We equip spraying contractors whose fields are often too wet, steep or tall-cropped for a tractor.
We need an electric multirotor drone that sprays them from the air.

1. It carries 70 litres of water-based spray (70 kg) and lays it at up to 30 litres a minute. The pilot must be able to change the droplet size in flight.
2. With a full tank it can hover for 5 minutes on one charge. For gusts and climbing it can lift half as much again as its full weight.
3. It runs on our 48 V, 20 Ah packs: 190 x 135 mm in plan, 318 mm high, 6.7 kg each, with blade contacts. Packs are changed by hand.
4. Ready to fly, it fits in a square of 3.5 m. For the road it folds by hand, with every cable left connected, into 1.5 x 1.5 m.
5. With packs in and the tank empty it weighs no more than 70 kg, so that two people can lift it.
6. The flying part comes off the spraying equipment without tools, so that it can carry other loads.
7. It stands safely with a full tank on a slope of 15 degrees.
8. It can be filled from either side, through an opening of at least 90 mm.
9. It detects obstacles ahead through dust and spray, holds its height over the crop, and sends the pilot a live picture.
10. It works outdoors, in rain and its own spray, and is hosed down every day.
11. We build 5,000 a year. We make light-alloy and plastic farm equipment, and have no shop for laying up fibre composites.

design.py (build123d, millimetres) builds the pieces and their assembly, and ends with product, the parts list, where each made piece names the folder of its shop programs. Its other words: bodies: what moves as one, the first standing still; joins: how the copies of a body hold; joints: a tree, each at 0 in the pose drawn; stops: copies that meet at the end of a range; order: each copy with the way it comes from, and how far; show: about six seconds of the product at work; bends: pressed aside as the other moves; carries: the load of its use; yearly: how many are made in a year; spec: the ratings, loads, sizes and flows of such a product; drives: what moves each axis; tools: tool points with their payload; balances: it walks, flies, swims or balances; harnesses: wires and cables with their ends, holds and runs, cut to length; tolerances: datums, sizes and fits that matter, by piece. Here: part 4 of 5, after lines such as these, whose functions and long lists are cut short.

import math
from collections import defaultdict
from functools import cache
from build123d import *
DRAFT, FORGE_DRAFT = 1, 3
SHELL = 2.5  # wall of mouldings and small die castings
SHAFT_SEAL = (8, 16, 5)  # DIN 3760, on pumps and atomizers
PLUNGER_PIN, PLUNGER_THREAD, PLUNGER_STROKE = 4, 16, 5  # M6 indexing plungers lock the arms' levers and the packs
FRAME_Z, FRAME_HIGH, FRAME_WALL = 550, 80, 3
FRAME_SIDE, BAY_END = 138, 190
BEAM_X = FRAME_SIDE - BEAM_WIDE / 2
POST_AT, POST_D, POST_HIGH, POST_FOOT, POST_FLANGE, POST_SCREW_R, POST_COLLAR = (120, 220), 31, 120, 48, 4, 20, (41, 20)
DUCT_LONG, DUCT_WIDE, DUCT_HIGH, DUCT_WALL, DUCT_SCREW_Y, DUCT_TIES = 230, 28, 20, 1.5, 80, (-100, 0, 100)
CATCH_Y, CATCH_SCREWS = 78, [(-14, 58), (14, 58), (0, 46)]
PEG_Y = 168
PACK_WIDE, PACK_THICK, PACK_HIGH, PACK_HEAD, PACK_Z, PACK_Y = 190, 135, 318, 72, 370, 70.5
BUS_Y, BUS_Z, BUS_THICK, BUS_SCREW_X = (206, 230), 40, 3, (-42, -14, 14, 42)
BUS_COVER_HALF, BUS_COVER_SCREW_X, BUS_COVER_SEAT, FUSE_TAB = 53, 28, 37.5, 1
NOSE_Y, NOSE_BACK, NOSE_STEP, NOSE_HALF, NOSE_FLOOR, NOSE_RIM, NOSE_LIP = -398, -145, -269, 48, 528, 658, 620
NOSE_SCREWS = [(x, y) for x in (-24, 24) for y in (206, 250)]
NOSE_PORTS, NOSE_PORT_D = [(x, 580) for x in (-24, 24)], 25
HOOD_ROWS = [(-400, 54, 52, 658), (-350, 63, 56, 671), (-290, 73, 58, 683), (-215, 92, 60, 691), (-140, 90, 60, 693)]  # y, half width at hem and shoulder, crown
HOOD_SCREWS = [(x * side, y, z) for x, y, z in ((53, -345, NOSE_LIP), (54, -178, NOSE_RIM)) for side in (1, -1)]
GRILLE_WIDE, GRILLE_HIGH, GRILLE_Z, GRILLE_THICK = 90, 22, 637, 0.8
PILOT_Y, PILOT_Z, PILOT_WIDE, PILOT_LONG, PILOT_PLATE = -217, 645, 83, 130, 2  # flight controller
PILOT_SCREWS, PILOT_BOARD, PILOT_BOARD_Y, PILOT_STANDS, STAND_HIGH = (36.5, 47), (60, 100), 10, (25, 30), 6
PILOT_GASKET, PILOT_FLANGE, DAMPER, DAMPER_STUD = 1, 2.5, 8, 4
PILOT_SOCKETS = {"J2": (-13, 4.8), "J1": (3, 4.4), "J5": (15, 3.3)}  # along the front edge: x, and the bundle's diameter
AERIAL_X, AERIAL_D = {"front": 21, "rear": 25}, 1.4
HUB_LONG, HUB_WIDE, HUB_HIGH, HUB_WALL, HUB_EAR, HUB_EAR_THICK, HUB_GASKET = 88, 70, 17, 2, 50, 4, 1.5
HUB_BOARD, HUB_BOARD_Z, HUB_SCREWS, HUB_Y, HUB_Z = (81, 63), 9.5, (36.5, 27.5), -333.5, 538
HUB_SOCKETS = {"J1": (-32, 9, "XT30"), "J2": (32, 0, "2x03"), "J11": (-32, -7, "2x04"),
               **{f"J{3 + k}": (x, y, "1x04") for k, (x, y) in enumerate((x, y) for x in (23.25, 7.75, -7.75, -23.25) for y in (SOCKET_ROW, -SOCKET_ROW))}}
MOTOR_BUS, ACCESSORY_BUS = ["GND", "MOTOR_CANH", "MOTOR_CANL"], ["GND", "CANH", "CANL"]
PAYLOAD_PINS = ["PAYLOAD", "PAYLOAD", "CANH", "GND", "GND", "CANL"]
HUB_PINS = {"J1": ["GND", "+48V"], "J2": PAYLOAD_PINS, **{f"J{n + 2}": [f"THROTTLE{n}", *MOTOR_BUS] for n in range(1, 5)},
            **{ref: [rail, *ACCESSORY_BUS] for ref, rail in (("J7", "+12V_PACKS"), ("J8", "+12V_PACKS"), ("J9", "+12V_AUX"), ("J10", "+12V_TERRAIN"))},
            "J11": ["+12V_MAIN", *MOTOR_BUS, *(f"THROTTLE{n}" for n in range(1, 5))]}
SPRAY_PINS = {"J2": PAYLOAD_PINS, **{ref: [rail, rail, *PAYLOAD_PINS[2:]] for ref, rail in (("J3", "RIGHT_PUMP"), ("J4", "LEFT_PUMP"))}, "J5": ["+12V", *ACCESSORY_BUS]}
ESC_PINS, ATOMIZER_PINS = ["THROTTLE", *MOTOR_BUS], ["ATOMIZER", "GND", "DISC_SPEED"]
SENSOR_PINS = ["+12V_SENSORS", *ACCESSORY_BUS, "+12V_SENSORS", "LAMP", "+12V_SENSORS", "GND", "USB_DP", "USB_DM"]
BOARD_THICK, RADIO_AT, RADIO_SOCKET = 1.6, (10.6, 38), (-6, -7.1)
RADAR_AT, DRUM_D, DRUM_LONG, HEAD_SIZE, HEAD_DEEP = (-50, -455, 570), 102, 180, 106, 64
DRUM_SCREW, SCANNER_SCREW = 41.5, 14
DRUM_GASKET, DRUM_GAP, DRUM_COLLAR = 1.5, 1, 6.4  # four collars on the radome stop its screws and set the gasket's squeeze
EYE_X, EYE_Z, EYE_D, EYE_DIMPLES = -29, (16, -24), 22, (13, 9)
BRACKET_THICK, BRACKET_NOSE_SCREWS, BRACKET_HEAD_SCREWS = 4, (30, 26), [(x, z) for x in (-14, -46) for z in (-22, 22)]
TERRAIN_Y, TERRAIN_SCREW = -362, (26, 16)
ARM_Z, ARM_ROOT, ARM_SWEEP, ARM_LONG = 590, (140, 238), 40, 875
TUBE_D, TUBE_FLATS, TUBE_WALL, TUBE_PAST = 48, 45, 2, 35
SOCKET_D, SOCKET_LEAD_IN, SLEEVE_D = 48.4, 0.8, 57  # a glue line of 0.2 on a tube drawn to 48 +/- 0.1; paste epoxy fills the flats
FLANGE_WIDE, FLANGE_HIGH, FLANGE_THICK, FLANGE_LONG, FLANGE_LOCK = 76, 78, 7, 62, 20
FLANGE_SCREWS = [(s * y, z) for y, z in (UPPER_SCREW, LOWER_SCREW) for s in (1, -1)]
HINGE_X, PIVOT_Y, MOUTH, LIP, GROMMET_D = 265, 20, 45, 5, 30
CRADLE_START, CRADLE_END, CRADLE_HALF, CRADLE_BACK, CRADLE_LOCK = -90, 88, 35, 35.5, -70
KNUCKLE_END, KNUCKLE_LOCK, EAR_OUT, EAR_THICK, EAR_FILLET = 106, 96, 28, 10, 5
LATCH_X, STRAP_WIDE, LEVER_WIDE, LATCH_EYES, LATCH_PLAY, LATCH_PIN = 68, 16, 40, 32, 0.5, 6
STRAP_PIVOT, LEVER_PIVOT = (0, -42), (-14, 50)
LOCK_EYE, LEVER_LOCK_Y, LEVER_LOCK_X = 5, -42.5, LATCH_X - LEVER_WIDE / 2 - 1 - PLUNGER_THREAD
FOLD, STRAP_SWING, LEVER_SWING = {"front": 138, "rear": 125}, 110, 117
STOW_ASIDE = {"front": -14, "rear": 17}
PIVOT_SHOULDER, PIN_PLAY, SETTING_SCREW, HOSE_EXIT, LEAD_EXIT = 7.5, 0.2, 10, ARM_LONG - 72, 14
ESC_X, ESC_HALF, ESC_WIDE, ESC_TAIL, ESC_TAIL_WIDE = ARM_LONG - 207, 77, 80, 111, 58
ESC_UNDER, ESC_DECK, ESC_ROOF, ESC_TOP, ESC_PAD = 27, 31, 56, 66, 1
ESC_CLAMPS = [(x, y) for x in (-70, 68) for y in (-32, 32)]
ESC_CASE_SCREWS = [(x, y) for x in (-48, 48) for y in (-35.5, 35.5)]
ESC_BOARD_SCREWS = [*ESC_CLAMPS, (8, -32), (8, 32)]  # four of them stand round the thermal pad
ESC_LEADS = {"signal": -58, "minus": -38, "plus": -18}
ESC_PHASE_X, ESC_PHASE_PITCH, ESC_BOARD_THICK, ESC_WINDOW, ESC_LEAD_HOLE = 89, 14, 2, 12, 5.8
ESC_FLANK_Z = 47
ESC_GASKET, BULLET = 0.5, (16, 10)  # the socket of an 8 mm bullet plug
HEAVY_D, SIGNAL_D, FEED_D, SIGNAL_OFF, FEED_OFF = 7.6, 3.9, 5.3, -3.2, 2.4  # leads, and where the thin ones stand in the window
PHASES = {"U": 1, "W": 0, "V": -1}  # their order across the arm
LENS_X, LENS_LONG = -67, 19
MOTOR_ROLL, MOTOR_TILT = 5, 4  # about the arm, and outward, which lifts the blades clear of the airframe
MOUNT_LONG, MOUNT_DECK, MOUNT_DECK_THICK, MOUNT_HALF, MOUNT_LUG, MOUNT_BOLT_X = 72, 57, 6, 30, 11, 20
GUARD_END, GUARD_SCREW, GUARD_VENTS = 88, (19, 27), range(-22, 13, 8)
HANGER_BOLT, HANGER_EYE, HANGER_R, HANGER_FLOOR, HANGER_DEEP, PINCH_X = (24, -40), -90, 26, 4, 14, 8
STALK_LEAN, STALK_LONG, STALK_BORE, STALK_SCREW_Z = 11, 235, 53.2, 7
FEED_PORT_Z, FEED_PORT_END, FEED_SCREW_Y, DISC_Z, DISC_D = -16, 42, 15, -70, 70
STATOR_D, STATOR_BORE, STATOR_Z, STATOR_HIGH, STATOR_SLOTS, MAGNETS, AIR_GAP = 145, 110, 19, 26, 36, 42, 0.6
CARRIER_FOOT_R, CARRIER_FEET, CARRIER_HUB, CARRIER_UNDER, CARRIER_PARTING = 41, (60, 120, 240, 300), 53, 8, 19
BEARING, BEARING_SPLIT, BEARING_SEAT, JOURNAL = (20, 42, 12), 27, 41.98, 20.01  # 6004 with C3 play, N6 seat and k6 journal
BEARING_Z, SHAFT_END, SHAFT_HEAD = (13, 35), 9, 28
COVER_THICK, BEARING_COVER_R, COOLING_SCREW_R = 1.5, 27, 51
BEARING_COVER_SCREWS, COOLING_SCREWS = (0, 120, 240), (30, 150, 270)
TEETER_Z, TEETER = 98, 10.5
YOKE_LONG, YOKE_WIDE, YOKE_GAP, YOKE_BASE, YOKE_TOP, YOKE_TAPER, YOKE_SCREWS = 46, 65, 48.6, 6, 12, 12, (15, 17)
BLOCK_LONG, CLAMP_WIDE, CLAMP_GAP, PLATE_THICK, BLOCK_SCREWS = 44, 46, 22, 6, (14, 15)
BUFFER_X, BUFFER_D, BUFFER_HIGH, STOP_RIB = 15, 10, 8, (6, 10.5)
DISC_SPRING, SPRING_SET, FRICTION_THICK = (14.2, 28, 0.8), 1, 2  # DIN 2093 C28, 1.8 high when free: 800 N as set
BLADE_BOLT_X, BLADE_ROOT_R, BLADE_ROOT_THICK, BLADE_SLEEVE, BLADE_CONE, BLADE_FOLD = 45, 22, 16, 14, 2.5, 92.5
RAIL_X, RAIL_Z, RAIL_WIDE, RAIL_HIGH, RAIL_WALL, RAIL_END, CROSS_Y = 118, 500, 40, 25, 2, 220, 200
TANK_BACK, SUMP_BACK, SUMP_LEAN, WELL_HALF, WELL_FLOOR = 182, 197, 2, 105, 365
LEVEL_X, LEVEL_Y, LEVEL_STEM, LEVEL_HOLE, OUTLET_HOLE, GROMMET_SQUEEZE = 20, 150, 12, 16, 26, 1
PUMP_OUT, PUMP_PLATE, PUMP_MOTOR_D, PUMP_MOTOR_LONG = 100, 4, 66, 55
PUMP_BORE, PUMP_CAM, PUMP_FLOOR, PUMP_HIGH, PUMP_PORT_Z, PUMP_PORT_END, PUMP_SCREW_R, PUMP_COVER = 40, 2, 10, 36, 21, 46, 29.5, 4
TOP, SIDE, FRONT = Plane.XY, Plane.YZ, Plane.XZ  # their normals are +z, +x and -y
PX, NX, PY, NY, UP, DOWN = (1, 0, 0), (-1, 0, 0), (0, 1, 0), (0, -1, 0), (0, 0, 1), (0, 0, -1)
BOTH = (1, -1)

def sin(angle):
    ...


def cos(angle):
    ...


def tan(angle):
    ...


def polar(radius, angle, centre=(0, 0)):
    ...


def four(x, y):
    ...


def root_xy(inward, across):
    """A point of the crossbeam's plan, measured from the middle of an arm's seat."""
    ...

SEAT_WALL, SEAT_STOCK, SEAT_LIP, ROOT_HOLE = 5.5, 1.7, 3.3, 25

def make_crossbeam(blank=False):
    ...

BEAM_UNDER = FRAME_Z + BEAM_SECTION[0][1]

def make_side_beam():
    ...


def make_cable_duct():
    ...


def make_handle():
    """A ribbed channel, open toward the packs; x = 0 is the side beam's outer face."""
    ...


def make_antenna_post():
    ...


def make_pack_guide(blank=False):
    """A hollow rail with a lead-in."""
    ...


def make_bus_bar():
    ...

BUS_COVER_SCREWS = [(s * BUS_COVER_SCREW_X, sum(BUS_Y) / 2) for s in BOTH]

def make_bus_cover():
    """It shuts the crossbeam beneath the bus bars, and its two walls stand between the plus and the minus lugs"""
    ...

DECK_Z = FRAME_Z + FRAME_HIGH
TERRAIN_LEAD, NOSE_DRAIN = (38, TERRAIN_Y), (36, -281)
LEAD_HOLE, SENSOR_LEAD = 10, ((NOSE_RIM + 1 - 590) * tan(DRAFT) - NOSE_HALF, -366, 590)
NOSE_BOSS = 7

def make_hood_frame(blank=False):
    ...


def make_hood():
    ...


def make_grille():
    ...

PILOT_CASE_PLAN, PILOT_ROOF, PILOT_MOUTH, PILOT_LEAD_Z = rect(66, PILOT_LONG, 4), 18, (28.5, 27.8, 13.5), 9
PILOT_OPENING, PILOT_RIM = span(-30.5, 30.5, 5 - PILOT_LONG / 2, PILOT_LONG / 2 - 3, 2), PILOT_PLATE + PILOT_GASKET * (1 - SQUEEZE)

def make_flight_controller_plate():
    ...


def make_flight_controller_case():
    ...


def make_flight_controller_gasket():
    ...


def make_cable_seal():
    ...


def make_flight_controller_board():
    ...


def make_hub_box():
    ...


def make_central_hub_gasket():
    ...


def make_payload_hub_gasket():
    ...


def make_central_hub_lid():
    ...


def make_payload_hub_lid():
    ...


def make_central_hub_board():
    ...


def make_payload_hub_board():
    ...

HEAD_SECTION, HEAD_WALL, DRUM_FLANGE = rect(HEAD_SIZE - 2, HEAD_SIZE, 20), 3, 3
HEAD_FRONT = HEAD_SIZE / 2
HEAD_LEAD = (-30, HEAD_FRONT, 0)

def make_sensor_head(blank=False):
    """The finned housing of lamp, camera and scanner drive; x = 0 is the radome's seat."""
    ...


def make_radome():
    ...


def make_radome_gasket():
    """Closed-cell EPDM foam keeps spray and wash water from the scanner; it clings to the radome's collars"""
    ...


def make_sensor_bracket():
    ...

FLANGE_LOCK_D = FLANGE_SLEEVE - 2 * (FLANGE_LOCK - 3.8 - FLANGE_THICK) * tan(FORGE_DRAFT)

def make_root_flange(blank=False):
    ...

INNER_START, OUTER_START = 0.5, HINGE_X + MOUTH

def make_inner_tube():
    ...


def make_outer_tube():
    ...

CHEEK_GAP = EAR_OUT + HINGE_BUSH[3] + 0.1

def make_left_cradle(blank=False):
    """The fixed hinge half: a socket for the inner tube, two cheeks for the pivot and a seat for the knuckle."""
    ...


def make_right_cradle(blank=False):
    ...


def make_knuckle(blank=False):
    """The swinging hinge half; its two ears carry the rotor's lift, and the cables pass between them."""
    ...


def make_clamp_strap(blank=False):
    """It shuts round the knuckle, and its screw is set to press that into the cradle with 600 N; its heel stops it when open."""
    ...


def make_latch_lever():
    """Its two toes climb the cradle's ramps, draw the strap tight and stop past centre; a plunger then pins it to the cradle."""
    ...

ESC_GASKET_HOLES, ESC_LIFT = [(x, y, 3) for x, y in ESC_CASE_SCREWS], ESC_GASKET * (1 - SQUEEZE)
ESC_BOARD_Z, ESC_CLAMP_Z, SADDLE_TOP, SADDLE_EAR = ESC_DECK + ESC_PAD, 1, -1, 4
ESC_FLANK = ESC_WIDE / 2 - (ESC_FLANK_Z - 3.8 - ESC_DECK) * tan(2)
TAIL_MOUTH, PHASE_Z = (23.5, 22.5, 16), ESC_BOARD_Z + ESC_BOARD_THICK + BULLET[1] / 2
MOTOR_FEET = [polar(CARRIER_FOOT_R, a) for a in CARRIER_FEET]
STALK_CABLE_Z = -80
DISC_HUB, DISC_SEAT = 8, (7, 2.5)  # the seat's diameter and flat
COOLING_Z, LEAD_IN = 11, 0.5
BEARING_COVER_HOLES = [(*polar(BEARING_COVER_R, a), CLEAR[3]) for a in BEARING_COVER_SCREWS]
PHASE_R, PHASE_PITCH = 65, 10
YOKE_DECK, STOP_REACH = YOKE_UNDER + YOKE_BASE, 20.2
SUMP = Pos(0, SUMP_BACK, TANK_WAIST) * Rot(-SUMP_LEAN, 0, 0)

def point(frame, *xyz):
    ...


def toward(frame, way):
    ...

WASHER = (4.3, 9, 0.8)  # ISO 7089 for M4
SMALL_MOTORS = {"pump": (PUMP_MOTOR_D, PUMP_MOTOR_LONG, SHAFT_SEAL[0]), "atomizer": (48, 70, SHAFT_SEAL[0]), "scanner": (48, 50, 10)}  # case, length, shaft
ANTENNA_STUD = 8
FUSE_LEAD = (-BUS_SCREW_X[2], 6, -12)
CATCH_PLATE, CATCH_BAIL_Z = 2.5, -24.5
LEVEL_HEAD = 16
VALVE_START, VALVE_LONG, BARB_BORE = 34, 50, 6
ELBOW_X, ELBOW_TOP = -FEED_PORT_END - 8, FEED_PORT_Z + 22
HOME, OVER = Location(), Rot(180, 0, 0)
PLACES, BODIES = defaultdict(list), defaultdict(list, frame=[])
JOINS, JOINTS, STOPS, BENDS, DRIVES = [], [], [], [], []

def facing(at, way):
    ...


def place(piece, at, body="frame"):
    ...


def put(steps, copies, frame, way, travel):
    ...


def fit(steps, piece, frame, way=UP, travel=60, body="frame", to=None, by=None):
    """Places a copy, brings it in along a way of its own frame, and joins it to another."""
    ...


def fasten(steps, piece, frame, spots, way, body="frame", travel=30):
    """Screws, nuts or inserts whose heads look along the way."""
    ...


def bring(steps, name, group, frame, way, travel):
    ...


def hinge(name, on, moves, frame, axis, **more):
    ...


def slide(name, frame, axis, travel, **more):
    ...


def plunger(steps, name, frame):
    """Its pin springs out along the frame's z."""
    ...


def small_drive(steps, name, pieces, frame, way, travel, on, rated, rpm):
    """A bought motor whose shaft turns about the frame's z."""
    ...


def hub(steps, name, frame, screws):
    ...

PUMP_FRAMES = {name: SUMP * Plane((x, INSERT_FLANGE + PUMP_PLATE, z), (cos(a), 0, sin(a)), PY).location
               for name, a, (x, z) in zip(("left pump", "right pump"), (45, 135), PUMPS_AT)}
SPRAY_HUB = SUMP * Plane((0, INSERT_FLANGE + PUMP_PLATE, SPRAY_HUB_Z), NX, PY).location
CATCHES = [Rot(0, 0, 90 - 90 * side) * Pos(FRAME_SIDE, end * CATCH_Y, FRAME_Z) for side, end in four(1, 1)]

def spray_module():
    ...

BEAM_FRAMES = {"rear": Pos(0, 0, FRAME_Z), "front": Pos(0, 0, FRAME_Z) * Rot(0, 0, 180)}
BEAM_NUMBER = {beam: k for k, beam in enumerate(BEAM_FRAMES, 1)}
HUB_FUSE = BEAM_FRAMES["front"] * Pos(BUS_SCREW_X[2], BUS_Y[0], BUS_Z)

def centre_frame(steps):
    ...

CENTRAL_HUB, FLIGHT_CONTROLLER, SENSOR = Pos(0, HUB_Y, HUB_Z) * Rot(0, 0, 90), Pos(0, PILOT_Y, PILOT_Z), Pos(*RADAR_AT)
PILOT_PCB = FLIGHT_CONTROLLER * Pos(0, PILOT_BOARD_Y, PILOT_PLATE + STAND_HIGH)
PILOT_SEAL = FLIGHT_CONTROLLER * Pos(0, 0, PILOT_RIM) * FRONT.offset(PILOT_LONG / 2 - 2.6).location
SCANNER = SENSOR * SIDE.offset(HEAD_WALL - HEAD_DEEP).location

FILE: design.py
def nose(steps):
    tub, sensor, pilot, hood = [], [], [], []
    for x, z in NOSE_PORTS:
        at = (x, (z - FRAME_Z + 14) * tan(DRAFT) - root_xy(SEAT_WALL, 38)[1], z)
        fit(steps, "Port grommet", facing(at, PY), UP, 12, to=f"Crossbeam-{BEAM_NUMBER['front']}", by="snap")
    frame = fit(tub, "Hood frame", HOME)
    for side in BOTH:
        fit(tub, "Heat-set insert M4", Pos(0, HUB_Y + side * HUB_EAR, HUB_Z), UP, 140, to=frame, by="press")  # melted in
    for x, y in four(*PILOT_SCREWS):
        fit(tub, "Heat-set insert M3", FLIGHT_CONTROLLER * Pos(x, y, -DAMPER), to=frame, by="press")  # melted in
        fit(tub, "Damper", FLIGHT_CONTROLLER * Pos(x, y, -DAMPER))
    fit(tub, "Terrain radar", Pos(0, TERRAIN_Y, NOSE_FLOOR), DOWN)
    fasten(tub, "Screw M3x8, nylon patch", HOME, [(x, TERRAIN_Y + y, NOSE_FLOOR + SHELL) for x, y in four(*TERRAIN_SCREW)], UP, travel=140)
    fit(tub, "Lead grommet", facing(SENSOR_LEAD, (-cos(DRAFT), 0, -sin(DRAFT))), UP, 20, to=frame, by="snap")

    head = fit(sensor, "Sensor head", SENSOR)
    fit(sensor, "Lead grommet", SENSOR * facing(HEAD_LEAD, PY), UP, 20, to=head, by="snap")
    for piece, z in zip(("Fill lamp", "Fisheye camera"), EYE_Z):
        fit(sensor, piece, SENSOR * facing((EYE_X, -HEAD_FRONT, z), NY))
    small_drive(sensor, "radar scanner", ("Radar scanner drive", "Radar scanner antenna"), SCANNER, UP, 80, "frame", 0.03, 600)
    fasten(sensor, "Screw M3x8, nylon patch", SENSOR, [(-HEAD_DEEP, y, z) for y, z in four(SCANNER_SCREW, SCANNER_SCREW)], NX)
    drum, seat = [], SENSOR * Pos(DRUM_GAP, 0, 0)
    fit(drum, "Radome", seat)
    fit(drum, "Radome gasket", seat * SIDE.offset(-DRUM_GASKET).location, DOWN, 20)
    bring(sensor, "radome", drum, SENSOR, PX, 190)
    fasten(sensor, "Screw M3x10, nylon patch", seat, [(DRUM_FLANGE, y, z) for y, z in four(DRUM_SCREW, DRUM_SCREW)], PX, travel=190)
    fit(sensor, "Sensor bracket", Pos(0, NOSE_Y, RADAR_AT[2]) * FRONT.location, DOWN)
    fasten(sensor, "Button screw M4x10, nylon patch", SENSOR, [(x, HEAD_FRONT + BRACKET_THICK, z) for x, z in BRACKET_HEAD_SCREWS], PY)
    bring(tub, "sensor module", sensor, HOME, NY, 40)
    fasten(tub, "Screw M4x14, nylon patch", HOME, [(x, NOSE_Y + 3.06 + (NOSE_RIM + 1 - RADAR_AT[2] - z) * tan(DRAFT), RADAR_AT[2] + z) for x, z in four(*BRACKET_NOSE_SCREWS)], PY)
    hub(tub, "Central hub", CENTRAL_HUB, "Button screw M4x10, nylon patch")
    bring(steps, "nose", tub, HOME, UP, 240)
    fasten(steps, "Screw M5x20, nylon patch", HOME, [(x, -y, DECK_Z + NOSE_BOSS) for x, y in NOSE_SCREWS], UP, travel=60)

    frame = FLIGHT_CONTROLLER
    base = fit(pilot, "Flight controller plate", frame)
    for x, y in four(*PILOT_STANDS):
        fit(pilot, "Standoff", frame * Pos(x, PILOT_BOARD_Y + y, 0), DOWN, 20, to=base, by="press")
    fit(pilot, "Flight controller gasket", frame * Pos(0, 0, PILOT_PLATE))
    fit(pilot, "Flight controller board", PILOT_PCB)
    fasten(pilot, "Screw M3x8, nylon patch", PILOT_PCB, [(x, y, BOARD_THICK) for x, y in four(*PILOT_STANDS)], UP)
    bring(steps, "flight controller", pilot, frame, UP, 120)
    fit(steps, "Cable seal", PILOT_SEAL, PY)  # it is slit to each hole
    fit(steps, "Flight controller case", frame * Pos(0, 0, PILOT_RIM), UP, 120)
    fasten(steps, "Screw M3x8, nylon patch", frame, [(x, y, PILOT_RIM + PILOT_FLANGE) for x, y in four(*PILOT_SCREWS)], UP)

    fit(hood, "Hood", HOME)
    fit(hood, "Grille", Pos(0, HOOD_ROWS[0][0] + 1.2, GRILLE_Z) * FRONT.location, to="Hood-1", by="glue")
    return hood


def close_nose(steps, hood):
    bring(steps, "hood", hood, HOME, UP, 140)
    fasten(steps, "Tapping screw 2.9x13", HOME, [(x, y, z - 3) for x, y, z in HOOD_SCREWS], DOWN, travel=20)


# side, end, heading of the first blade, teeter, fold of the second blade
ARMS = {"front left": (1, -1, 107, -6, 0), "front right": (-1, -1, 76, 7, 0), "rear left": (1, 1, 65, 8, 9), "rear right": (-1, 1, -81, 7, 11)}


def arm_layout(name):
    """An arm's frame at its root, its hand (1: it folds to its own left and its rotor turns anticlockwise), and its rotor's angle from the tube."""
    side, end, blades = ARMS[name][:3]
    heading = math.degrees(math.atan2(end * sin(ARM_SWEEP), side * cos(ARM_SWEEP)))
    return Pos(side * ARM_ROOT[0], end * ARM_ROOT[1], ARM_Z) * Rot(0, 0, heading), -side * end, round(blades - heading)


def mount_frame(name):
    root, hand, _ = arm_layout(name)
    return root * Pos(ARM_LONG, 0, 0) * Rot(hand * MOTOR_ROLL, 0, 0)


def motor_frame(name):
    return mount_frame(name) * Pos(0, 0, MOUNT_DECK) * Rot(0, MOTOR_TILT, 0)


def stowed(name):
    """The joint values that lay both blades back along their arm."""
    _, hand, angle = arm_layout(name)
    return {f"{name} rotor": hand * ((270 - angle) % 360 - 180) + STOW_ASIDE[name.split()[0]], f"{name} teeter": -ARMS[name][3], f"{name} blade 1": 90, f"{name} blade 2": -90 - ARMS[name][4]}


def unlatched(name):
    return {f"{name} lock": PLUNGER_STROKE, f"{name} lever": LEVER_SWING, f"{name} strap": STRAP_SWING}


def bond_tube(steps, frame, x, outside, body, long=6):
    for side in BOTH:
        fasten(steps, f"Button screw M4x{long}, nylon patch", frame, [(x, 0, side * outside / 2)], (0, 0, side), body)


def inner_arm(steps, name):
    root, hand, _ = arm_layout(name)
    knee = root * Pos(HINGE_X, 0, 0)
    cradle = fit(steps, "Left cradle" if hand > 0 else "Right cradle", knee)
    for side in BOTH:
        bush = place("Hinge bush", knee * facing((0, hand * PIVOT_Y, side * CHEEK_GAP), (0, 0, -side)))
        steps.append({"put": [bush], "path": [toward(knee, (0, 0, -12 * side)), toward(knee, (0, 50 * hand, 0))]})
        JOINS.append([bush, cradle, "press"])
    fit(steps, "Hinge grommet", knee * facing((LIP - MOUTH + 0.5, 0, 0), PX), UP, 150, to=cradle, by="snap")
    tube = fit(steps, "Inner tube", root * Pos(INNER_START, 0, 0), NX, to=cradle, by="glue")
    bond_tube(steps, knee, CRADLE_LOCK, SLEEVE_D, "frame")
    fit(steps, "Root flange", root, NX, to=tube, by="glue")
    bond_tube(steps, root, FLANGE_LOCK, FLANGE_LOCK_D, "frame", 8)
    return cradle


def arm_latch(steps, name, cradle, knuckle):
    root, hand, _ = arm_layout(name)
    frame = root * Pos(HINGE_X + LATCH_X, 0, 0) * Rot(0, 0, 90 - 90 * hand)
    strap = fit(steps, "Clamp strap", frame, PY, 80, f"{name} strap")
    setting, = fasten(steps, "Latch setting screw, nylon patch", frame, [(0, SLEEVE_D / 2 + SETTING_SCREW, 0)], PY, f"{name} strap")
    fit(steps, "Grooved pin 6x32", frame * facing((-LATCH_EYES / 2, *STRAP_PIVOT), PX), (0, 0, hand), 50, f"{name} strap", strap, "press")
    lever = fit(steps, "Latch lever", frame, NY, 60, f"{name} lever")
    fit(steps, "Grooved pin 6x40", frame * facing((-LEVER_WIDE / 2, *LEVER_PIVOT), PX), (0, 0, hand), 50, f"{name} strap", strap, "press")
    plunger(steps, f"{name} lock", root * facing((HINGE_X + LEVER_LOCK_X, hand * LEVER_LOCK_Y, 0), PX))
    pulled = {f"{name} lock": PLUNGER_STROKE}
    hinge(f"{name} strap", "frame", f"{name} strap", frame * Pos(0, *STRAP_PIVOT), NX, range=[0, STRAP_SWING], after={**pulled, f"{name} lever": LEVER_SWING}, holds_by=[lever, cradle])
    hinge(f"{name} lever", f"{name} strap", f"{name} lever", frame * Pos(0, *LEVER_PIVOT), NX, range=[0, LEVER_SWING], after=pulled, holds_by=[lever, cradle])
    STOPS.extend([{"joint": f"{name} strap", "at": 0, "between": [setting, knuckle]}, {"joint": f"{name} strap", "at": STRAP_SWING, "between": [strap, cradle]},
                  {"joint": f"{name} lever", "at": 0, "between": [lever, cradle]}, {"joint": f"{name} lever", "at": LEVER_SWING, "between": [lever, strap]},
                  {"joint": f"{name} fold", "at": 0, "between": [knuckle, cradle]}])
    end, side = name.split()
    first = {**unlatched(f"front {side}"), f"front {side} fold": FOLD["front"]} if end == "rear" else {}  # a rear arm folds against its front arm
    hinge(f"{name} fold", "frame", f"{name} arm", root * Pos(HINGE_X, hand * PIVOT_Y, 0), (0, 0, hand), range=[0, FOLD[end]], holds_by=[setting, knuckle],
          after={**stowed(f"front {side}"), **stowed(f"rear {side}"), **unlatched(name), **first})


def speed_controller(steps, name, tube):
    frame, body, group = arm_layout(name)[0] * Pos(ESC_X, 0, 0), f"{name} arm", []
    base = fit(group, "Controller base", frame, body=body)
    fit(group, "Thermal pad", frame * Pos(0, 0, ESC_DECK), body=body, to=base, by="glue")
    fit(group, "Controller board", frame * Pos(0, 0, ESC_BOARD_Z), body=body)
    fasten(group, "Screw M3x8, nylon patch", frame, [(x, y, ESC_BOARD_Z + ESC_BOARD_THICK) for x, y in ESC_BOARD_SCREWS], UP, body)
    bring(steps, f"{name} controller", group, frame, UP, 60)
    fit(steps, "Controller saddle", frame, DOWN, 60, body, tube, "clamp")
    fasten(steps, "Screw M4x14, nylon patch", frame, [(x, y, SADDLE_TOP - SADDLE_EAR) for x, y in ESC_CLAMPS], DOWN, body)

def close_controller(steps, name):
    frame, body = arm_layout(name)[0] * Pos(ESC_X, 0, 0), f"{name} arm"
    base, lifted = f"Controller base-{list(ARMS).index(name) + 1}", frame * Pos(0, 0, ESC_LIFT)
    resin = place(f"{name.split()[0].capitalize()} lead potting", frame, body)
    steps.append({"put": [resin], "in_place": "poured"})
    JOINS.append([resin, base, "glue"])
    fit(steps, "Controller gasket", frame * Pos(0, 0, ESC_DECK), UP, 30, body)
    fit(steps, "Phase seal", lifted * Pos(0, 0, ESC_DECK) * SIDE.offset(ESC_TAIL - 2.6).location, PY, 25, body)
    case = fit(steps, "Controller case", lifted, body=body)
    fasten(steps, "Screw M3x10, nylon patch", frame, [(x, y, ESC_UNDER) for x, y in ESC_CASE_SCREWS], DOWN, body)
    for side in BOTH:
        fasten(steps, "Button screw M4x6, nylon patch", lifted, [(x, side * ESC_FLANK, ESC_FLANK_Z) for x, _ in ESC_CASE_SCREWS[::2]], (0, side, 0), body)
    fit(steps, "Lamp lens", lifted * Pos(LENS_X + 0.5, 0, ESC_ROOF), body=body, to=case, by="glue")


def motor(steps, name):
    _, hand, angle = arm_layout(name)
    frame, arm, rotor, group, bell_group = motor_frame(name), f"{name} arm", f"{name} rotor", [], []
    turning = frame * Rot(0, 0, angle)
    carrier = fit(group, "Stator carrier", frame, body=arm)
    bell = fit(bell_group, "Motor bell", turning, body=rotor)
    shaft = fit(bell_group, "Motor shaft", turning, UP, 70, rotor, bell, "press")
    magnets = fit(bell_group, "Motor magnet ring", turning, DOWN, 50, rotor, bell, "glue")
    for z, way in zip(BEARING_Z, (DOWN, UP)):
        outer, inner = put(group, [place("Bearing outer ring", frame * Pos(0, 0, z), arm), place("Bearing inner ring", frame * Pos(0, 0, z), rotor)], frame, way, 40)
        JOINS.extend([[outer, carrier, "press"], [inner, shaft, "press"]])
        if way == DOWN:  # it leads the press's force from one inner ring to the other, past the balls
            fit(group, "Bearing spacer", frame * Pos(0, 0, z + BEARING[2]), body=rotor)
    stator = fit(group, "Motor stator", frame, UP, 50, arm, carrier, "glue")
    fit(group, "Cooling cover", frame * Pos(0, 0, COOLING_Z - COVER_THICK), DOWN, 30, arm)
    fasten(group, "Screw M3x8, nylon patch", frame, [(*polar(COOLING_SCREW_R, a), COOLING_Z - COVER_THICK) for a in COOLING_SCREWS], DOWN, arm)
    bring(group, f"{name} bell", bell_group, frame, UP, 60)
    fit(group, "Circlip", turning * Pos(0, 0, BEARING_Z[0] - 1.2), DOWN, 20, rotor, shaft, "snap")
    fit(group, "Bearing cover", frame * Pos(0, 0, CARRIER_UNDER - COVER_THICK), DOWN, 20, arm)
    fasten(group, "Screw M3x8, nylon patch", frame, [(x, y, CARRIER_UNDER - COVER_THICK) for x, y, _ in BEARING_COVER_HOLES], DOWN, arm)
    bring(steps, f"{name} motor", group, frame, UP, 40)
    fasten(steps, "Screw M6x16, thread lock", mount_frame(name), [(x, y, MOUNT_DECK - MOUNT_DECK_THICK) for x, y in MOTOR_FEET], DOWN, arm)
    hinge(rotor, arm, rotor, frame * Pos(0, 0, 30), (0, 0, hand))
    # Hover with a full tank takes 320 N, 2110 rpm and 16.6 N m of each rotor; 540 N takes 2720 rpm and 28.5 N m.
    DRIVES.append({"joint": rotor, "by": [stator, magnets], "rated": 17, "peak": 29, "speed": 6 * 2720, "brake": False})


def stalk_frame(name):
    return mount_frame(name) * Pos(0, 0, HANGER_EYE) * Rot(0, -STALK_LEAN, 0)


def atomizer(name):
    eye, body, group = stalk_frame(name), f"{name} arm", []
    frame, spinning = eye * Pos(0, 0, -STALK_LONG), f"{name.split()[1]} atomizer"
    head = fit(group, "Feed head", frame, body=body)
    fit(group, "Shaft seal", frame * Pos(0, 0, -SHAFT_SEAL[2]), UP, 30, body, head, "press")
    back = frame * Pos(0, 0, SMALL_MOTORS["atomizer"][1]) * Rot(0, 180, 0)
    small_drive(group, spinning, ("Atomizer motor", "Atomizer motor shaft"), back, DOWN, 100, body, 0.3, 16000)
    fasten(group, "Screw M3x8, nylon patch", frame, [(0, s * FEED_SCREW_Y, -3) for s in BOTH], DOWN, body, 90)
    fit(group, "Atomizer shroud", frame, DOWN, 90, body, head, "glue")
    fit(group, "Spray disc", frame * Pos(0, 0, DISC_Z), DOWN, 30, spinning)
    fasten(group, "Washer M4", frame, [(0, 0, DISC_Z - DISC_HUB)], DOWN, spinning)
    fasten(group, "Locknut M4", frame, [(0, 0, DISC_Z - DISC_HUB - WASHER[2])], DOWN, spinning)
    fit(group, "Hose elbow", frame, NX, 30, body, head, "press")  # its grip ring bites the port
    fit(group, "Atomizer stalk", eye, UP, 80, body)
    for side in BOTH:
        fasten(group, "Screw M3x8, nylon patch", frame, [(0, side * (STALK_BORE / 2 + 3), STALK_SCREW_Z)], (0, side, 0), body)
    return group


def arm_tip(steps, name, tube):
    frame, hand, body = mount_frame(name), arm_layout(name)[1], f"{name} arm"
    mount = frame * Rot(0, 0, 90 - 90 * hand)
    fit(steps, "Motor mount", mount, (hand, 0, 0), 90, body, tube, "clamp")
    fasten(steps, "Screw M5x20, nylon patch", mount, [(s * PINCH_X, MOUNT_LUG, HANGER_BOLT[1]) for s in BOTH], PY, body)
    motor(steps, name)
    fasten(steps, "Screw M5x70", mount, [(MOUNT_BOLT_X, MOUNT_HALF, 0)], PY, body, 90)
    fasten(steps, "Locknut M5", mount, [(MOUNT_BOLT_X, -MOUNT_HALF, 0)], NY, body)
    fit(steps, "End guard", frame * Pos(MOUNT_LONG / 2, 0, 0), PX, 60, body)
    fasten(steps, "Screw M4x12, nylon patch", frame, [(MOUNT_LONG / 2 + 3, s * GUARD_SCREW[0], GUARD_SCREW[1]) for s in BOTH], PX, body, 70)
    fit(steps, "Hanger cheek", frame * Pos(0, -MOUNT_LUG, 0), NY, 80, body)
    if name.startswith("rear"):
        bring(steps, f"{name} atomizer", atomizer(name), frame, PY, 140)
    fit(steps, "Pivot sleeve", frame * facing((0, -MOUNT_LUG, HANGER_EYE), PY), UP, 100, body)
    fit(steps, "Hanger cheek", frame * Rot(0, 0, 180) * Pos(0, -MOUNT_LUG, 0), NY, 80, body)
    out = MOUNT_LUG + HANGER_FLOOR
    for bolt, nut, spots in (("Screw M5x40", "Locknut M5", [(s * HANGER_BOLT[0], HANGER_BOLT[1]) for s in BOTH]), ("Screw M8x45", "Locknut M8", [(0, HANGER_EYE)])):
        fasten(steps, bolt, frame, [(x, -hand * out, z) for x, z in spots], (0, -hand, 0), body, 60)
        fasten(steps, nut, frame, [(x, hand * out, z) for x, z in spots], (0, hand, 0), body)


def arm(steps, name):
    root, hand, _ = arm_layout(name)
    knee, body, group, outer = root * Pos(HINGE_X, 0, 0), f"{name} arm", [], []
    cradle = inner_arm(group, name)
    knuckle = fit(outer, "Knuckle", knee * Rot(90 - 90 * hand, 0, 0), body=body)
    fit(outer, "Hinge grommet", knee * facing((MOUTH, 0, 0), PX), UP, 80, body, knuckle, "snap")
    tube = fit(outer, "Outer tube", root * Pos(OUTER_START, 0, 0), PX, 80, body, knuckle, "glue")
    bond_tube(outer, knee, KNUCKLE_LOCK, 2 * EAR_OUT, body)
    for x in ESC_LEADS.values():
        fit(outer, "Tube grommet", root * Pos(ESC_X + x, 0, TUBE_D / 2), UP, 20, body, tube, "snap")
    if name.startswith("rear"):
        fit(outer, "Port grommet", root * facing((HOSE_EXIT, 0, -TUBE_D / 2), DOWN), UP, 20, body, tube, "snap")
    speed_controller(outer, name, tube)
    arm_tip(outer, name, tube)
    bring(group, f"{name} outer arm", outer, root, (0, hand, 0), 130)
    for side in BOTH:
        fasten(group, "Pivot screw, thread lock", knee, [(0, hand * PIVOT_Y, side * (EAR_OUT + PIVOT_SHOULDER))], (0, 0, side), body)
    arm_latch(group, name, cradle, knuckle)
    beam = name.split()[0]
    fit(steps, f"{beam.capitalize()} root grommet", root * facing((0, 0, 0), PX), UP, 20, to=f"Crossbeam-{BEAM_NUMBER[beam]}", by="snap")
    bring(steps, f"{name} arm", group, root, PX, 60)
    for y, z in FLANGE_SCREWS:
        steps.append({"put": [place("Screw M6x16, thread lock", root * facing((FLANGE_THICK, y, z), PX))], "path": [toward(root, (60, 0, 0)), toward(root, (0, 3 * y, 0))]})


def clamp_plate(steps, frame, body):
    copy = fit(steps, "Clamp plate", frame * Pos(0, 0, CLAMP_GAP / 2), body=body)
    fasten(steps, "Countersunk screw M5x16, thread lock", frame, [(x, y, CLAMP_GAP / 2 + PLATE_THICK) for x, y in four(*BLOCK_SCREWS)], UP, body)
    return copy


def propeller(steps, name):
    (_, hand, angle), (tilt, folded) = arm_layout(name), ARMS[name][3:]
    rotor, rocking, sense, group = f"{name} rotor", f"{name} teeter", "Anticlockwise" if hand > 0 else "Clockwise", []
    frame = motor_frame(name) * Pos(0, 0, TEETER_Z) * Rot(0, 0, angle)
    clamp = frame * Rot(0, -tilt, 0)
    yoke = fit(steps, "Teeter yoke", frame, body=rotor)
    fasten(steps, "Screw M6x16, thread lock", frame, [(x, y, YOKE_DECK) for x, y in four(*YOKE_SCREWS)], UP, rotor, 70)
    buffers = [fit(steps, "Teeter buffer", frame * Pos(s * BUFFER_X, 0, YOKE_DECK), body=rotor, to=yoke, by="glue") for s in BOTH]

    block = fit(group, "Teeter block", clamp, body=rocking)
    for side in BOTH:
        fit(group, "Teeter bush", clamp * facing((0, side * CLAMP_WIDE / 2, 0), (0, side, 0)), UP, 20, rocking, block, "press")
    lower = clamp_plate(group, clamp * OVER, rocking)
    for k, fold in ((1, 0), (2, folded)):
        eye, body = clamp * Rot(0, 0, 180 * (k - 1)) * Pos(BLADE_BOLT_X, 0, 0), f"{name} blade {k}"
        on_root, on_washer = Pos(0, 0, BLADE_ROOT_THICK / 2), Pos(0, 0, BLADE_ROOT_THICK / 2 + FRICTION_THICK)
        fit(group, "Blade sleeve", eye * Pos(0, 0, -CLAMP_GAP / 2), body=rocking)
        fit(group, "Disc spring", eye * OVER * on_washer, DOWN, body=rocking)
        fit(group, "Friction washer", eye * OVER * on_root, DOWN, body=rocking)
        shots, spread = [], eye * Rot(0, 0, fold)
        core = fit(shots, f"{sense} blade core", spread, body=body)
        wing = fit(shots, f"{sense} blade", spread, body=body, to=core, by="overmould")
        bring(group, body, shots, eye, UP, 60)
        washer = fit(group, "Friction washer", eye * on_root, body=rocking)
        fit(group, "Disc spring", eye * on_washer, body=rocking)
        hinge(body, rocking, body, eye, UP, range=[-BLADE_FOLD - fold, BLADE_FOLD - fold], holds_by=[washer, wing])
        STOPS.extend({"joint": body, "at": s * BLADE_FOLD - fold, "between": [wing, block]} for s in BOTH)
    clamp_plate(group, clamp, rocking)
    for piece, side in (("Screw M8x45", 1), ("Locknut M8", -1)):
        fasten(group, piece, clamp, [(s * BLADE_BOLT_X, 0, side * (CLAMP_GAP / 2 + PLATE_THICK)) for s in BOTH], (0, 0, side), rocking, 70)
    bring(steps, f"{name} propeller", group, frame, UP, 180)
    put(steps, [place("Teeter shim", frame * facing((0, s * YOKE_GAP / 2, 0), (0, -s, 0)), rotor) for s in BOTH], frame, UP, 40)
    fasten(steps, "Teeter bolt", frame, [(0, YOKE_WIDE / 2, 0)], PY, rotor, 100)
    fasten(steps, "Locknut M8", frame, [(0, -YOKE_WIDE / 2, 0)], NY, rotor)
    hinge(rocking, rotor, rocking, frame, NY, range=[-TEETER - tilt, TEETER - tilt], holds_by="load")
    STOPS.extend({"joint": rocking, "at": s * TEETER - tilt, "between": [lower, yoke]} for s in BOTH)
    BENDS.extend([buffer, lower] for buffer in buffers)


def aircraft():
    steps, platform = spray_module(), []
    centre_frame(platform)
    fit(platform, "Hub fuse", HUB_FUSE, DOWN)
    for name in ARMS:
        arm(platform, name)
    hood = nose(platform)
    for beam, frame in BEAM_FRAMES.items():
        fused = {(BUS_SCREW_X[2], BUS_Y[0]): FUSE_TAB} if beam == "front" else {}
        fasten(platform, "Screw M5x10, nylon patch", frame, [(x, y, BUS_Z - fused.get((x, y), 0)) for x in BUS_SCREW_X for y in BUS_Y], DOWN, travel=60)
        fit(platform, "Bus cover", frame, DOWN)
        fasten(platform, "Screw M3x10, nylon patch", frame, [(x, y, BUS_COVER_SEAT) for x, y in BUS_COVER_SCREWS], DOWN, travel=60)
    for name in ARMS:
        close_controller(platform, name)
    close_nose(platform, hood)
    bring(steps, "flight platform", platform, HOME, UP, 400)
    for frame in CATCHES:  # they are screwed to the beams only here, once the platform is in place
        steps.append({"put": [place("Payload latch", frame)], "path": [[0, 0, -4], toward(frame, (50, 0, 0))]})
        fasten(steps, "Screw M5x14, thread lock", frame, [(CATCH_PLATE, y, z) for y, z in CATCH_SCREWS], PX)
    for name in ARMS:
        propeller(steps, name)
    for k, beam in enumerate(BEAM_FRAMES):
        frame, pack, pin = Rot(0, 0, 180 * k) * Pos(0, PACK_Y, PACK_Z), f"{beam} pack", f"Plunger pin-{k + 1}"
        _, head = put(steps, [place("Battery case", frame, pack), place("Battery head", frame, pack)], frame, UP, 400)
        steps[-1]["aside"] = {pin: toward(frame, (PLUNGER_STROKE, 0, 0))}
        slide(pack, frame, UP, PACK_HIGH + 10, after={f"{pack} lock": PLUNGER_STROKE}, comes_out=True, holds_by=[pin, head])
        STOPS.append({"joint": pack, "at": 0, "between": [head, f"Pack guide-{2 * k + 1}"]})
    return steps


ORDER = aircraft()
JOINTS.sort(key=lambda j: next((k for k, word in enumerate(("fold", "strap", "lever", "rotor", "teeter", "blade")) if word in j["name"]), 9))


# ---------------------------------------------------------------- wiring

# 48 V, 350 A in hover with a full tank and 760 A for seconds: two packs in parallel, each with its own switch and fuse, through the sockets onto the bus bars,
#   which the pack link joins. Arm harnesses, 88 A in that hover and 190 A for seconds: bus bars to speed controller; motor leads, 96 A, from its bridge.
#   The motors are sensorless and have no brakes. Atomizers, 12 A each and 13.7 A at 42 V: from the rear speed controllers through a 20 A fuse.
#   Central hub: through a 15 A fuse on the front plus bar. Pumps, 2.5 A each: central hub (8 A fuse), payload plug, payload hub (4 A fuses).
# 12 V, 1 A: central hub to flight controller alone. A second 12 V, 1 A, stands in for it, and feeds the sensor module, the terrain radar and the packs'
#   signal contacts through a fuse each. The payload hub makes 12 V for the level sensor.
# Each speed controller has its own throttle line, and they share a CAN bus with the flight controller only; all else is on a second bus.
#   There is no stop button: the remote disarms the motors, and the packs' switches cut the supply.
# The boards are varnished and lie behind gaskets.

POLES = {"+48V": "red", "GND": "black"}
COLOURS = {"GND": "black", "CANH": "yellow", "CANL": "green", "THROTTLE": "white", "DISC_SPEED": "white", "LAMP": "blue", "USB_DP": "white", "USB_DM": "grey"}
HEAVY, ARM_AMPS, PHASE_AMPS, ATOMIZER_AMPS, TIED = "16 mm2 silicone", 88, 96, 12, ["tie 1", DUCT_TIES[2] + 1, "tie 2", DUCT_TIES[2] + 1, "tie 3"]
DUCT_Z, PAYLOAD_PLUG = BEAM_UNDER - FRAME_Z - DUCT_HIGH / 2 - 1, (-8, CROSS_Y + 32, RAIL_Z + 14)


def led_by(frame, *places):
    return [point(frame, *at) for at in places]


def on_board(board, ref, **more):
    return {"board": board, "ref": ref, **more}


def hub_socket(ref, hub="Central", **more):
    return on_board(f"{hub} hub board-1", ref, keyed="numbered label", amps=3, mm2=0.34, **more)


def wire_end(on, by, frame, at, out, **more):
    return {"on": on, "by": by, "at": point(frame, *at), "out": toward(frame, out), **more}


def hold(frame, at, way, **by):
    return {**by, "at": point(frame, *at), "along": toward(frame, way)}


def lug(beam, net, x, out):
    k = list(POLES).index(net)
    return wire_end(f"Bus bar-{2 * BEAM_NUMBER[beam] + k - 1}", "ring M5", BEAM_FRAMES[beam], (x, BUS_Y[k], BUS_Z), out, row=DOWN)


def colour_of(net):
    return next((colour for word, colour in COLOURS.items() if word in net), "red")


def amps_in(net, amps):
    return amps if colour_of(net) in POLES.values() else 0.05


def bus_cable(a, b, nets):
    return {"kind": "4x0.14 twisted-pair cable", "d": SIGNAL_D, "from": a, "to": b, "cores": [[net, str(pin), str(pin), colour_of(net), 0.05] for pin, net in enumerate(nets, 1)]}


def pin_to_pin(a, b, nets, amps, size):
    return [[net, f"{a}.{pin}", f"{b}.{pin}", f"{size} silicone {colour_of(net)}", amps_in(net, amps)] for pin, net in enumerate(nets, 1)]


def through_seal(x):
    return hold(PILOT_SEAL, (x, PILOT_LEAD_Z, 1.2), UP, by="Cable seal-1", after="Cable seal-1")


def from_hub(ref, across, up):
    """From a socket of the central hub through the port on its side into the front crossbeam."""
    x, y, _ = point(CENTRAL_HUB, *HUB_SOCKETS[ref][:2], 0)
    x, z = math.copysign(NOSE_PORTS[1][0] + across, x), NOSE_PORTS[1][1] + up
    return [[x, y + 16, z + (NOSE_STEP - y - 40) / 2], [x, NOSE_STEP, z]]


def past_peg(side, across, up):
    """From a duct's mouth round the locating peg to under the crossbeam."""
    return [(side * (x + across), y, DUCT_Z + up) for x, y in ((94, PEG_Y - 8), (82, BAY_END))]


def duct_way(side, across, up):
    """The ties in a duct, and the way from the front crossbeam's port to the last of them."""
    ties = {f"tie {k}": hold(BEAM_FRAMES["rear"], (side * (BEAM_X + across), y, DUCT_Z + up), PY, tie=f"Cable duct-{(3 - side) // 2}") for k, y in enumerate(DUCT_TIES, 1)}
    return ties, [*led_by(BEAM_FRAMES["front"], (-side * 45, 250, 20 + up), (-side * (72 + across), 215, up), *reversed(past_peg(-side, across, up))), *TIED]


def arm_harness(name, n):
    (side, rear, *_), beam, root = ARMS[name], name.split()[0], arm_layout(name)[0]
    frame, s, esc, board, ref = BEAM_FRAMES[beam], side * rear, root * Pos(ESC_X, 0, 0), f"Controller board-{n}", f"J{n + 2 + side}"
    window, resin = ESC_LEADS["signal"], dict.fromkeys(("by", "after"), f"{beam.capitalize()} lead potting-{(3 - side) // 2}")
    harness = {
        "name": f"{name.capitalize()} arm", "after": "@nose",
        "ends": {"plus": lug(beam, "+48V", s * BUS_SCREW_X[3], (s, 0, 0)), "minus": lug(beam, "GND", s * BUS_SCREW_X[3], (s, -0.2, 0)), "hub": hub_socket(ref),
                 "plus pad": on_board(board, "J1", out=DOWN, after=board), "minus pad": on_board(board, "J4", out=DOWN, after=board), "signal": on_board(board, "J2"),
                 "jacket": hold(esc, (window + SIGNAL_OFF, 0, ESC_UNDER + 8), UP, by="strip", body=f"{name} arm")},
        "holds": {"root": hold(root, (-2, 0, 0), PX, by=f"{beam.capitalize()} root grommet-{(3 - side) // 2}"), "fork": hold(esc, (window - 45, 0, -6), PX),
                  "signal seal": hold(esc, (window + SIGNAL_OFF, 0, ESC_UNDER + 2), UP, **resin)},
        "runs": [["plus", 91, "root"], ["minus", 89, "root"],
                 {"via": ["root", 581, *led_by(root, (110, 0, -10), (HINGE_X - MOUTH, 0, 0), (HINGE_X + MOUTH, 0, 0), (400, 0, 10), (490, 0, -10)), "fork"], "cover": "braid"},  # its slack lies in the tubes
                 ["fork", 113, *led_by(esc, (-45, 0, -8), (ESC_LEADS["plus"], 0, 22)), "plus pad"], ["fork", 87, point(esc, ESC_LEADS["minus"], 0, 22), "minus pad"],
                 ["fork", 62, "signal seal", 6, "jacket", 31, "signal"]],
        "wires": [[net, f"{key}.1", f"{key} pad.1", f"{HEAVY} {POLES[net]}", ARM_AMPS + ATOMIZER_AMPS * (rear > 0)] for key, net in (("plus", "+48V"), ("minus", "GND"))],
        "cables": [bus_cable("hub", "jacket", HUB_PINS[ref])]}
    harness["wires"] += pin_to_pin("jacket", "signal", [f"{HUB_PINS[ref][0]}>{ESC_PINS[0]}", *MOTOR_BUS], 0.05, "AWG26")
    if rear < 0:
        harness["runs"].append(["hub", 184, *from_hub(ref, 5, -4), point(frame, s * 50, 250, 26), "root"])
        return harness
    stalk, nozzle = stalk_frame(name), n - 2
    harness["ends"] |= {
        "feed": on_board(board, "J3", out=UP),
        "atomizer": wire_end(f"Atomizer motor-{nozzle}", "MR30", stalk, (0, 0, SMALL_MOTORS["atomizer"][1] - STALK_LONG), UP, row=toward(stalk, PY),
                             after=f"Atomizer motor-{nozzle}", fitted_in_place=True),
        "valve": wire_end(f"Check valve-{nozzle}", "fitting", PUMP_FRAMES[f"{name.split()[1]} pump"], (VALVE_START + VALVE_LONG, 0, PUMP_MOTOR_LONG + PUMP_PORT_Z), PX, after="@flight platform"),
        "elbow": wire_end(f"Hose elbow-{nozzle}", "fitting", stalk, (ELBOW_X, 0, ELBOW_TOP - STALK_LONG), UP)}
    ties, way = duct_way(side, 9, 1)
    harness["holds"] |= {**ties, "feed seal": hold(esc, (window + FEED_OFF, 0, ESC_UNDER + 2), UP, **resin),
                         **{key: hold(stalk, (-32.5, 0, z), DOWN, tie=f"Atomizer stalk-{nozzle}") for key, z in (("tip", -48), ("stalk", -128))}}
    harness["runs"] += [
        ["hub", 305, *from_hub(ref, 5, 4), *way, 204, *led_by(frame, *past_peg(side, 9, 1), (side * 84, 206, 12)), "root"],
        ["valve", 404, *led_by(frame, (side * 145, 270, -220), (side * 100, 238, -40), (side * 100, 216, 8)), "root"],
        ["fork", 70, "feed seal", 44, *led_by(esc, (window + FEED_OFF, 0, 39), (window + FEED_OFF, -12, 48)), "feed"],
        {"via": ["fork", 380, *led_by(esc, (-28, 0, -13), (70, 0, 10)), point(root, HOSE_EXIT, 0, -TUBE_D / 2), "tip"], "cover": "braid"},
        ["tip", 138, *led_by(stalk, (-22, 0, STALK_CABLE_Z), (0, 0, STALK_CABLE_Z - 30)), "atomizer"], ["tip", 80, "stalk", 103, "elbow"]]
    harness["wires"] += [[net, f"feed.{pin}", f"atomizer.{pin}", f"AWG{gauge} silicone {colour_of(net)}", amps_in(net, ATOMIZER_AMPS)]
                         for pin, (net, gauge) in enumerate(zip(ATOMIZER_PINS, (16, 16, 22)), 1)]
    harness["cables"].append({"kind": "black PU hose 12x9", "d": 12, "from": "valve", "to": "elbow"})
    return harness


def motor_lead(name, n, phase, ref):
    """One of the stator's own leads, with an 8 mm bullet plug."""
    esc, side = arm_layout(name)[0] * Pos(ESC_X, 0, 0), PHASES[phase]
    mouth = point(esc, ESC_PHASE_X + BULLET[0] / 2, side * ESC_PHASE_PITCH, PHASE_Z)
    return {"name": f"{name.capitalize()} motor lead {phase}", "after": f"@{name} motor", "runs": [["plug", 64, "stator"]],
            "ends": {"plug": on_board(f"Controller board-{n}", ref, by="bullet", at=mouth, out=toward(esc, PX), amps=200, mm2=16),
                     "stator": wire_end(f"Motor stator-{n}", "lead", motor_frame(name), (-PHASE_R, side * PHASE_PITCH, STATOR_Z - 4), DOWN)},
            "wires": [[f"PHASE_{phase}", "plug.1", "stator.1", f"{HEAVY} black", PHASE_AMPS]]}


def pack_link():
    ties, inner = duct_way(1, -3, 0)[0], BUS_SCREW_X[2]
    harness = {"name": "Pack link", "after": "@nose", "ends": {}, "holds": ties, "runs": [TIED],
               "wires": [[net, f"front {colour}.1", f"rear {colour}.1", f"{HEAVY} {colour}", ARM_AMPS] for net, colour in POLES.items()]}
    for (beam, frame), s, tie in zip(BEAM_FRAMES.items(), BOTH, ("tie 3", "tie 1")):
        harness["ends"] |= {f"{beam} {colour}": lug(beam, net, s * inner, (s, 0, -1)) for net, colour in POLES.items()}
        harness["holds"][beam] = hold(frame, (s * 68, 206, -4), (s, -1.4, -0.5))
        harness["runs"] += [[f"{beam} red", 62, beam], [f"{beam} black", 69, beam], [beam, 125, point(frame, s * 92, PEG_Y - 8, DUCT_Z), tie]]
    return harness


def hub_supply():
    front = BEAM_FRAMES["front"]
    return {"name": "Hub supply", "after": "@nose",
            "ends": {"hub": on_board("Central hub board-1", "J1"), "red": wire_end("Hub fuse-1", "lead", HUB_FUSE, FUSE_LEAD, PY), "black": lug("front", "GND", BUS_SCREW_X[2], (-0.5, 1, -0.3))},
            "holds": {"fork": hold(front, (18, 262, 24), NY)},
            "runs": [{"via": ["hub", 125, [-5, HUB_Y, 585], "fork"], "cover": "twisted"}, ["fork", 57, "red"], ["fork", 31, "black"]],
            "wires": [[net, f"hub.{pin}", f"{colour}.1", f"AWG16 silicone {colour}", 6] for pin, (net, colour) in zip((2, 1), POLES.items())]}


def pack_signal(beam, ref):
    """From the hub to a socket's signal contacts."""
    frame, ties, way = BEAM_FRAMES[beam], {}, [point(BEAM_FRAMES[beam], -60, 250, 40)]
    if beam == "rear":
        ties, way = duct_way(-1, 9, -4)
        way = [*way, 200, *led_by(frame, *past_peg(-1, 4, -3), (-80, 210, 15))]
    return {"name": f"{beam.capitalize()} pack signal", "after": "@nose", "holds": ties, "runs": [["hub", 340 if ties else 200, *from_hub(ref, 0, 8), *way, "pack"]],
            "ends": {"hub": hub_socket(ref), "pack": wire_end(f"Battery socket-{BEAM_NUMBER[beam]}", "lead", frame, (-52, sum(BUS_Y) / 2, 53), NX)},
            "cables": [bus_cable("hub", "pack", HUB_PINS[ref])]}


def payload_leads():
    """The platform's half and the spray module's half of the payload cable."""
    def wires(a, b):
        return pin_to_pin(a, b, PAYLOAD_PINS, 2.6, "AWG22")

    ties, way = duct_way(-1, -7, -3)
    return [{"name": "Payload lead", "after": "@nose", "holds": ties, "wires": wires("hub", "plug"),
             "ends": {"hub": hub_socket("J2"), "plug": {"by": "Deutsch 6", "at": PAYLOAD_PLUG, "out": NX, "mates": "Spray module lead.plug", "after": "@flight platform"}},
             "runs": [{"via": ["hub", 270, [-19, NOSE_STEP, 583], *way, 188, *led_by(BEAM_FRAMES["rear"], (-92, PEG_Y - 8, DUCT_Z), (-76, CROSS_Y + 20, DUCT_Z - 4)), "plug"], "cover": "braid"}]},
            {"name": "Spray module lead", "after": "Filter cap-1", "wires": wires("plug", "hub"),
             "holds": {"tie": hold(HOME, (52, CROSS_Y + RAIL_WIDE / 2 + 3.5, RAIL_Z + 8), PX, tie="Cross tube-1"), "tape": hold(SUMP, (15, -0.6, 22), (-1, 0.04, -0.3), by="tape", on="Tank-1")},
             "ends": {"plug": {"by": "Deutsch 6", "at": PAYLOAD_PLUG, "out": PX, "mates": "Payload lead.plug"}, "hub": hub_socket("J2", "Payload")},
             "runs": [{"via": ["plug", 36, "tie", 255, [72, CROSS_Y + 20, RAIL_Z - 30], "tape", 120, point(SPRAY_HUB, 28, 25, 48), "hub"], "cover": "braid"}]}]


def unit_lead(name, after, a, b, run, amps, size, **holds):
    """Supply and bus of one unit in a sleeve."""
    nets = (HUB_PINS if "Central" in a["board"] else SPRAY_PINS)[a["ref"]]
    return {"name": name, "after": after, "ends": {"hub": a, "unit": b}, "holds": holds, "runs": [{"via": ["hub", *run, "unit"], "cover": "sleeve"}],
            "wires": pin_to_pin("hub", "unit", nets, amps, size)}


def sensor_harness():
    nets = iter(enumerate(SENSOR_PINS, 1))
    units = {"radar": (wire_end("Radar scanner drive-1", "lead", SENSOR, (HEAD_LEAD[0], 0, 22), UP), 4, 0.35, 76, (0, 26, 36)),
             "lamp": (wire_end("Fill lamp-1", "lead", SENSOR, (EYE_X, 14 - HEAD_FRONT, EYE_Z[0] + 6), PY), 2, 0.17, 106, (12, 10, 34)),
             "camera": (wire_end("Fisheye camera-1", "lead", SENSOR, (EYE_X, 14 - HEAD_FRONT, EYE_Z[1] - 4), PY), 4, 0.09, 100, (0, 15, -32))}
    return {"name": "Sensor harness", "after": "Radar scanner drive-1",
            "ends": {"pilot": on_board("Flight controller board-1", "J2", after="@flight controller", fitted_in_place=True), **{key: lead[0] for key, lead in units.items()}},
            "holds": {"tub": hold(HOME, SENSOR_LEAD, NX, by="Lead grommet-1", after="@sensor module"), "head": hold(SENSOR, HEAD_LEAD, NY, by="Lead grommet-2"),
                      "fork": hold(SENSOR * Pos(0, -12, 0), HEAD_LEAD, NY), "seal": through_seal(PILOT_SOCKETS["J2"][0])},
            "runs": [{"via": ["pilot", 22, "seal", 140, [-14, HUB_Y + 10, 640], "tub", 62, "head", 12, "fork"], "cover": "braid"},
                     *(["fork", long, point(SENSOR, HEAD_LEAD[0] + x, y, z), key] for key, (*_, long, (x, y, z)) in units.items())],
            "wires": [[net, f"pilot.{pin}", f"{key}.{k}", f"AWG26 silicone {colour_of(net)}", amps]
                      for key, (_, count, amps, *_) in units.items() for k, (pin, net) in zip(range(1, count + 1), nets)]}

def aerial_lead(beam, side):
    """The front antennas serve the RTK receivers, the rear ones the radio links."""
    frame, board = BEAM_FRAMES[beam], "Flight controller board-1"
    down = [[side * 27, NOSE_STEP - 28, 645], [side * 30, NOSE_STEP - 28, 605], [side * 28, NOSE_STEP, 587]]
    if beam == "front":
        s, ties, plug = -side, {}, on_board(board, f"J{(7 - side) // 2}", exit=NY)
        way = [37, "seal", 230, *down, point(frame, s * 75, 250, 50)]
    else:
        s, (ties, way) = side, duct_way(side, 5, -5.5)
        plug = wire_end(board, "U.FL", PILOT_PCB, (side * RADIO_AT[0] + RADIO_SOCKET[0], RADIO_AT[1] + RADIO_SOCKET[1], BOARD_THICK + 2.1), UP, exit=NY, row=PX)
        way = [115, point(PILOT_PCB, side * 25, -25, 7), "seal", 325, *down, *way, 215, *led_by(frame, *past_peg(side, 5, -5.5), (side * 100, 200, 15))]
    return {"name": f"{beam.capitalize()} {'left' if side > 0 else 'right'} aerial lead", "after": "@flight controller",
            "holds": {**ties, "seal": through_seal(side * AERIAL_X[beam])}, "runs": [["plug", *way, "antenna"]],
            "ends": {"plug": plug, "antenna": wire_end(f"Antenna-{2 * BEAM_NUMBER[beam] - (s > 0)}", "lead", frame, (s * POST_AT[0], POST_AT[1], FRAME_HIGH - ANTENNA_STUD), DOWN)},
            "cables": [{"kind": "coax 1.37, 50 ohm", "d": AERIAL_D, "from": "plug", "to": "antenna", "amps": 0.03}]}


HARNESSES = [
    *(arm_harness(name, n) for n, name in enumerate(ARMS, 1)),
    *(motor_lead(name, n, phase, f"J{k}") for n, name in enumerate(ARMS, 1) for k, phase in enumerate(PHASES, 5)),
    pack_link(), hub_supply(), pack_signal("front", "J8"), pack_signal("rear", "J7"), *payload_leads(), sensor_harness(),
    *(aerial_lead(beam, side) for beam in BEAM_FRAMES for side in BOTH),
    *(unit_lead(name, "@flight controller", hub_socket(ref), on_board("Flight controller board-1", to), [150, [x, HUB_Y, 635], "seal", 22], 0.9, "AWG26",
                seal=through_seal(PILOT_SOCKETS[to][0])) for name, ref, to, x in (("Flight controller lead", "J11", "J1", 4), ("Accessory lead", "J9", "J5", 12))),
    unit_lead("Terrain radar lead", "@central hub", hub_socket("J10", fitted_in_place=True), wire_end("Terrain radar-1", "lead", HOME, (*TERRAIN_LEAD, NOSE_FLOOR), UP),
              [65, [*TERRAIN_LEAD, 565]], 0.17, "AWG26"),
    unit_lead("Level sensor lead", "Filter cap-1", hub_socket("J5", "Payload"), wire_end("Level sensor-1", "lead", HOME, (LEVEL_X, LEVEL_Y + 9.5, WELL_FLOOR + LEVEL_HEAD / 2), PY),
              [150, point(SPRAY_HUB, -16, 50, 42)], 0.05, "AWG26"),
    *(unit_lead(f"{name.capitalize()} lead", "Filter cap-1", hub_socket(f"J{5 - k}", "Payload"),
                wire_end(f"Pump motor-{k}", "lead", frame, (PUMP_MOTOR_D / 2 - 2, 0, PUMP_MOTOR_LONG / 2), PX), [104], 1.3, "AWG24")
      for k, (name, frame) in enumerate(PUMP_FRAMES.items(), 1))]


# ---------------------------------------------------------------- the product

if __name__ == "__main__":
    def copies(piece, shape):
        return [at * shape for at in PLACES[piece]]

    assembly = Compound(children=[
        *copies("Crossbeam", make_crossbeam()),  # Crossbeam
        *copies("Side beam", make_side_beam()),  # Side beam
        *copies("Cable duct", make_cable_duct()),  # Cable duct
        *copies("Handle", make_handle()),  # Handle
        *copies("Antenna post", make_antenna_post()),  # Antenna post
        *copies("Pack guide", make_pack_guide()),  # Pack guide
        *copies("Bus bar", make_bus_bar()),  # Bus bar
        *copies("Bus cover", make_bus_cover()),  # Bus cover
        *copies("Hood frame", make_hood_frame()),  # Hood frame
        *copies("Hood", make_hood()),  # Hood
        *copies("Grille", make_grille()),  # Grille
        *copies("Flight controller plate", make_flight_controller_plate()),  # Flight controller plate
        *copies("Flight controller case", make_flight_controller_case()),  # Flight controller case
        *copies("Flight controller gasket", make_flight_controller_gasket()),  # Flight controller gasket
        *copies("Cable seal", make_cable_seal()),  # Cable seal
        *copies("Flight controller board", make_flight_controller_board()),  # Flight controller board
        *copies("Hub box", make_hub_box()),  # Hub box
        *copies("Central hub lid", make_central_hub_lid()),  # Central hub lid
        *copies("Payload hub lid", make_payload_hub_lid()),  # Payload hub lid
        *copies("Central hub gasket", make_central_hub_gasket()),  # Central hub gasket
        *copies("Payload hub gasket", make_payload_hub_gasket()),  # Payload hub gasket
        *copies("Central hub board", make_central_hub_board()),  # Central hub board
        *copies("Payload hub board", make_payload_hub_board()),  # Payload hub board
        *copies("Sensor head", make_sensor_head()),  # Sensor head
        *copies("Radome", make_radome()),  # Radome
        *copies("Radome gasket", make_radome_gasket()),  # Radome gasket
        *copies("Sensor bracket", make_sensor_bracket()),  # Sensor bracket
        *copies("Root flange", make_root_flange()),  # Root flange
        *copies("Inner tube", make_inner_tube()),  # Inner tube
        *copies("Outer tube", make_outer_tube()),  # Outer tube
        *copies("Left cradle", make_left_cradle()),  # Left cradle
        *copies("Right cradle", make_right_cradle()),  # Right cradle
        *copies("Knuckle", make_knuckle()),  # Knuckle
        *copies("Clamp strap", make_clamp_strap()),  # Clamp strap
        *copies("Latch lever", make_latch_lever()),  # Latch lever
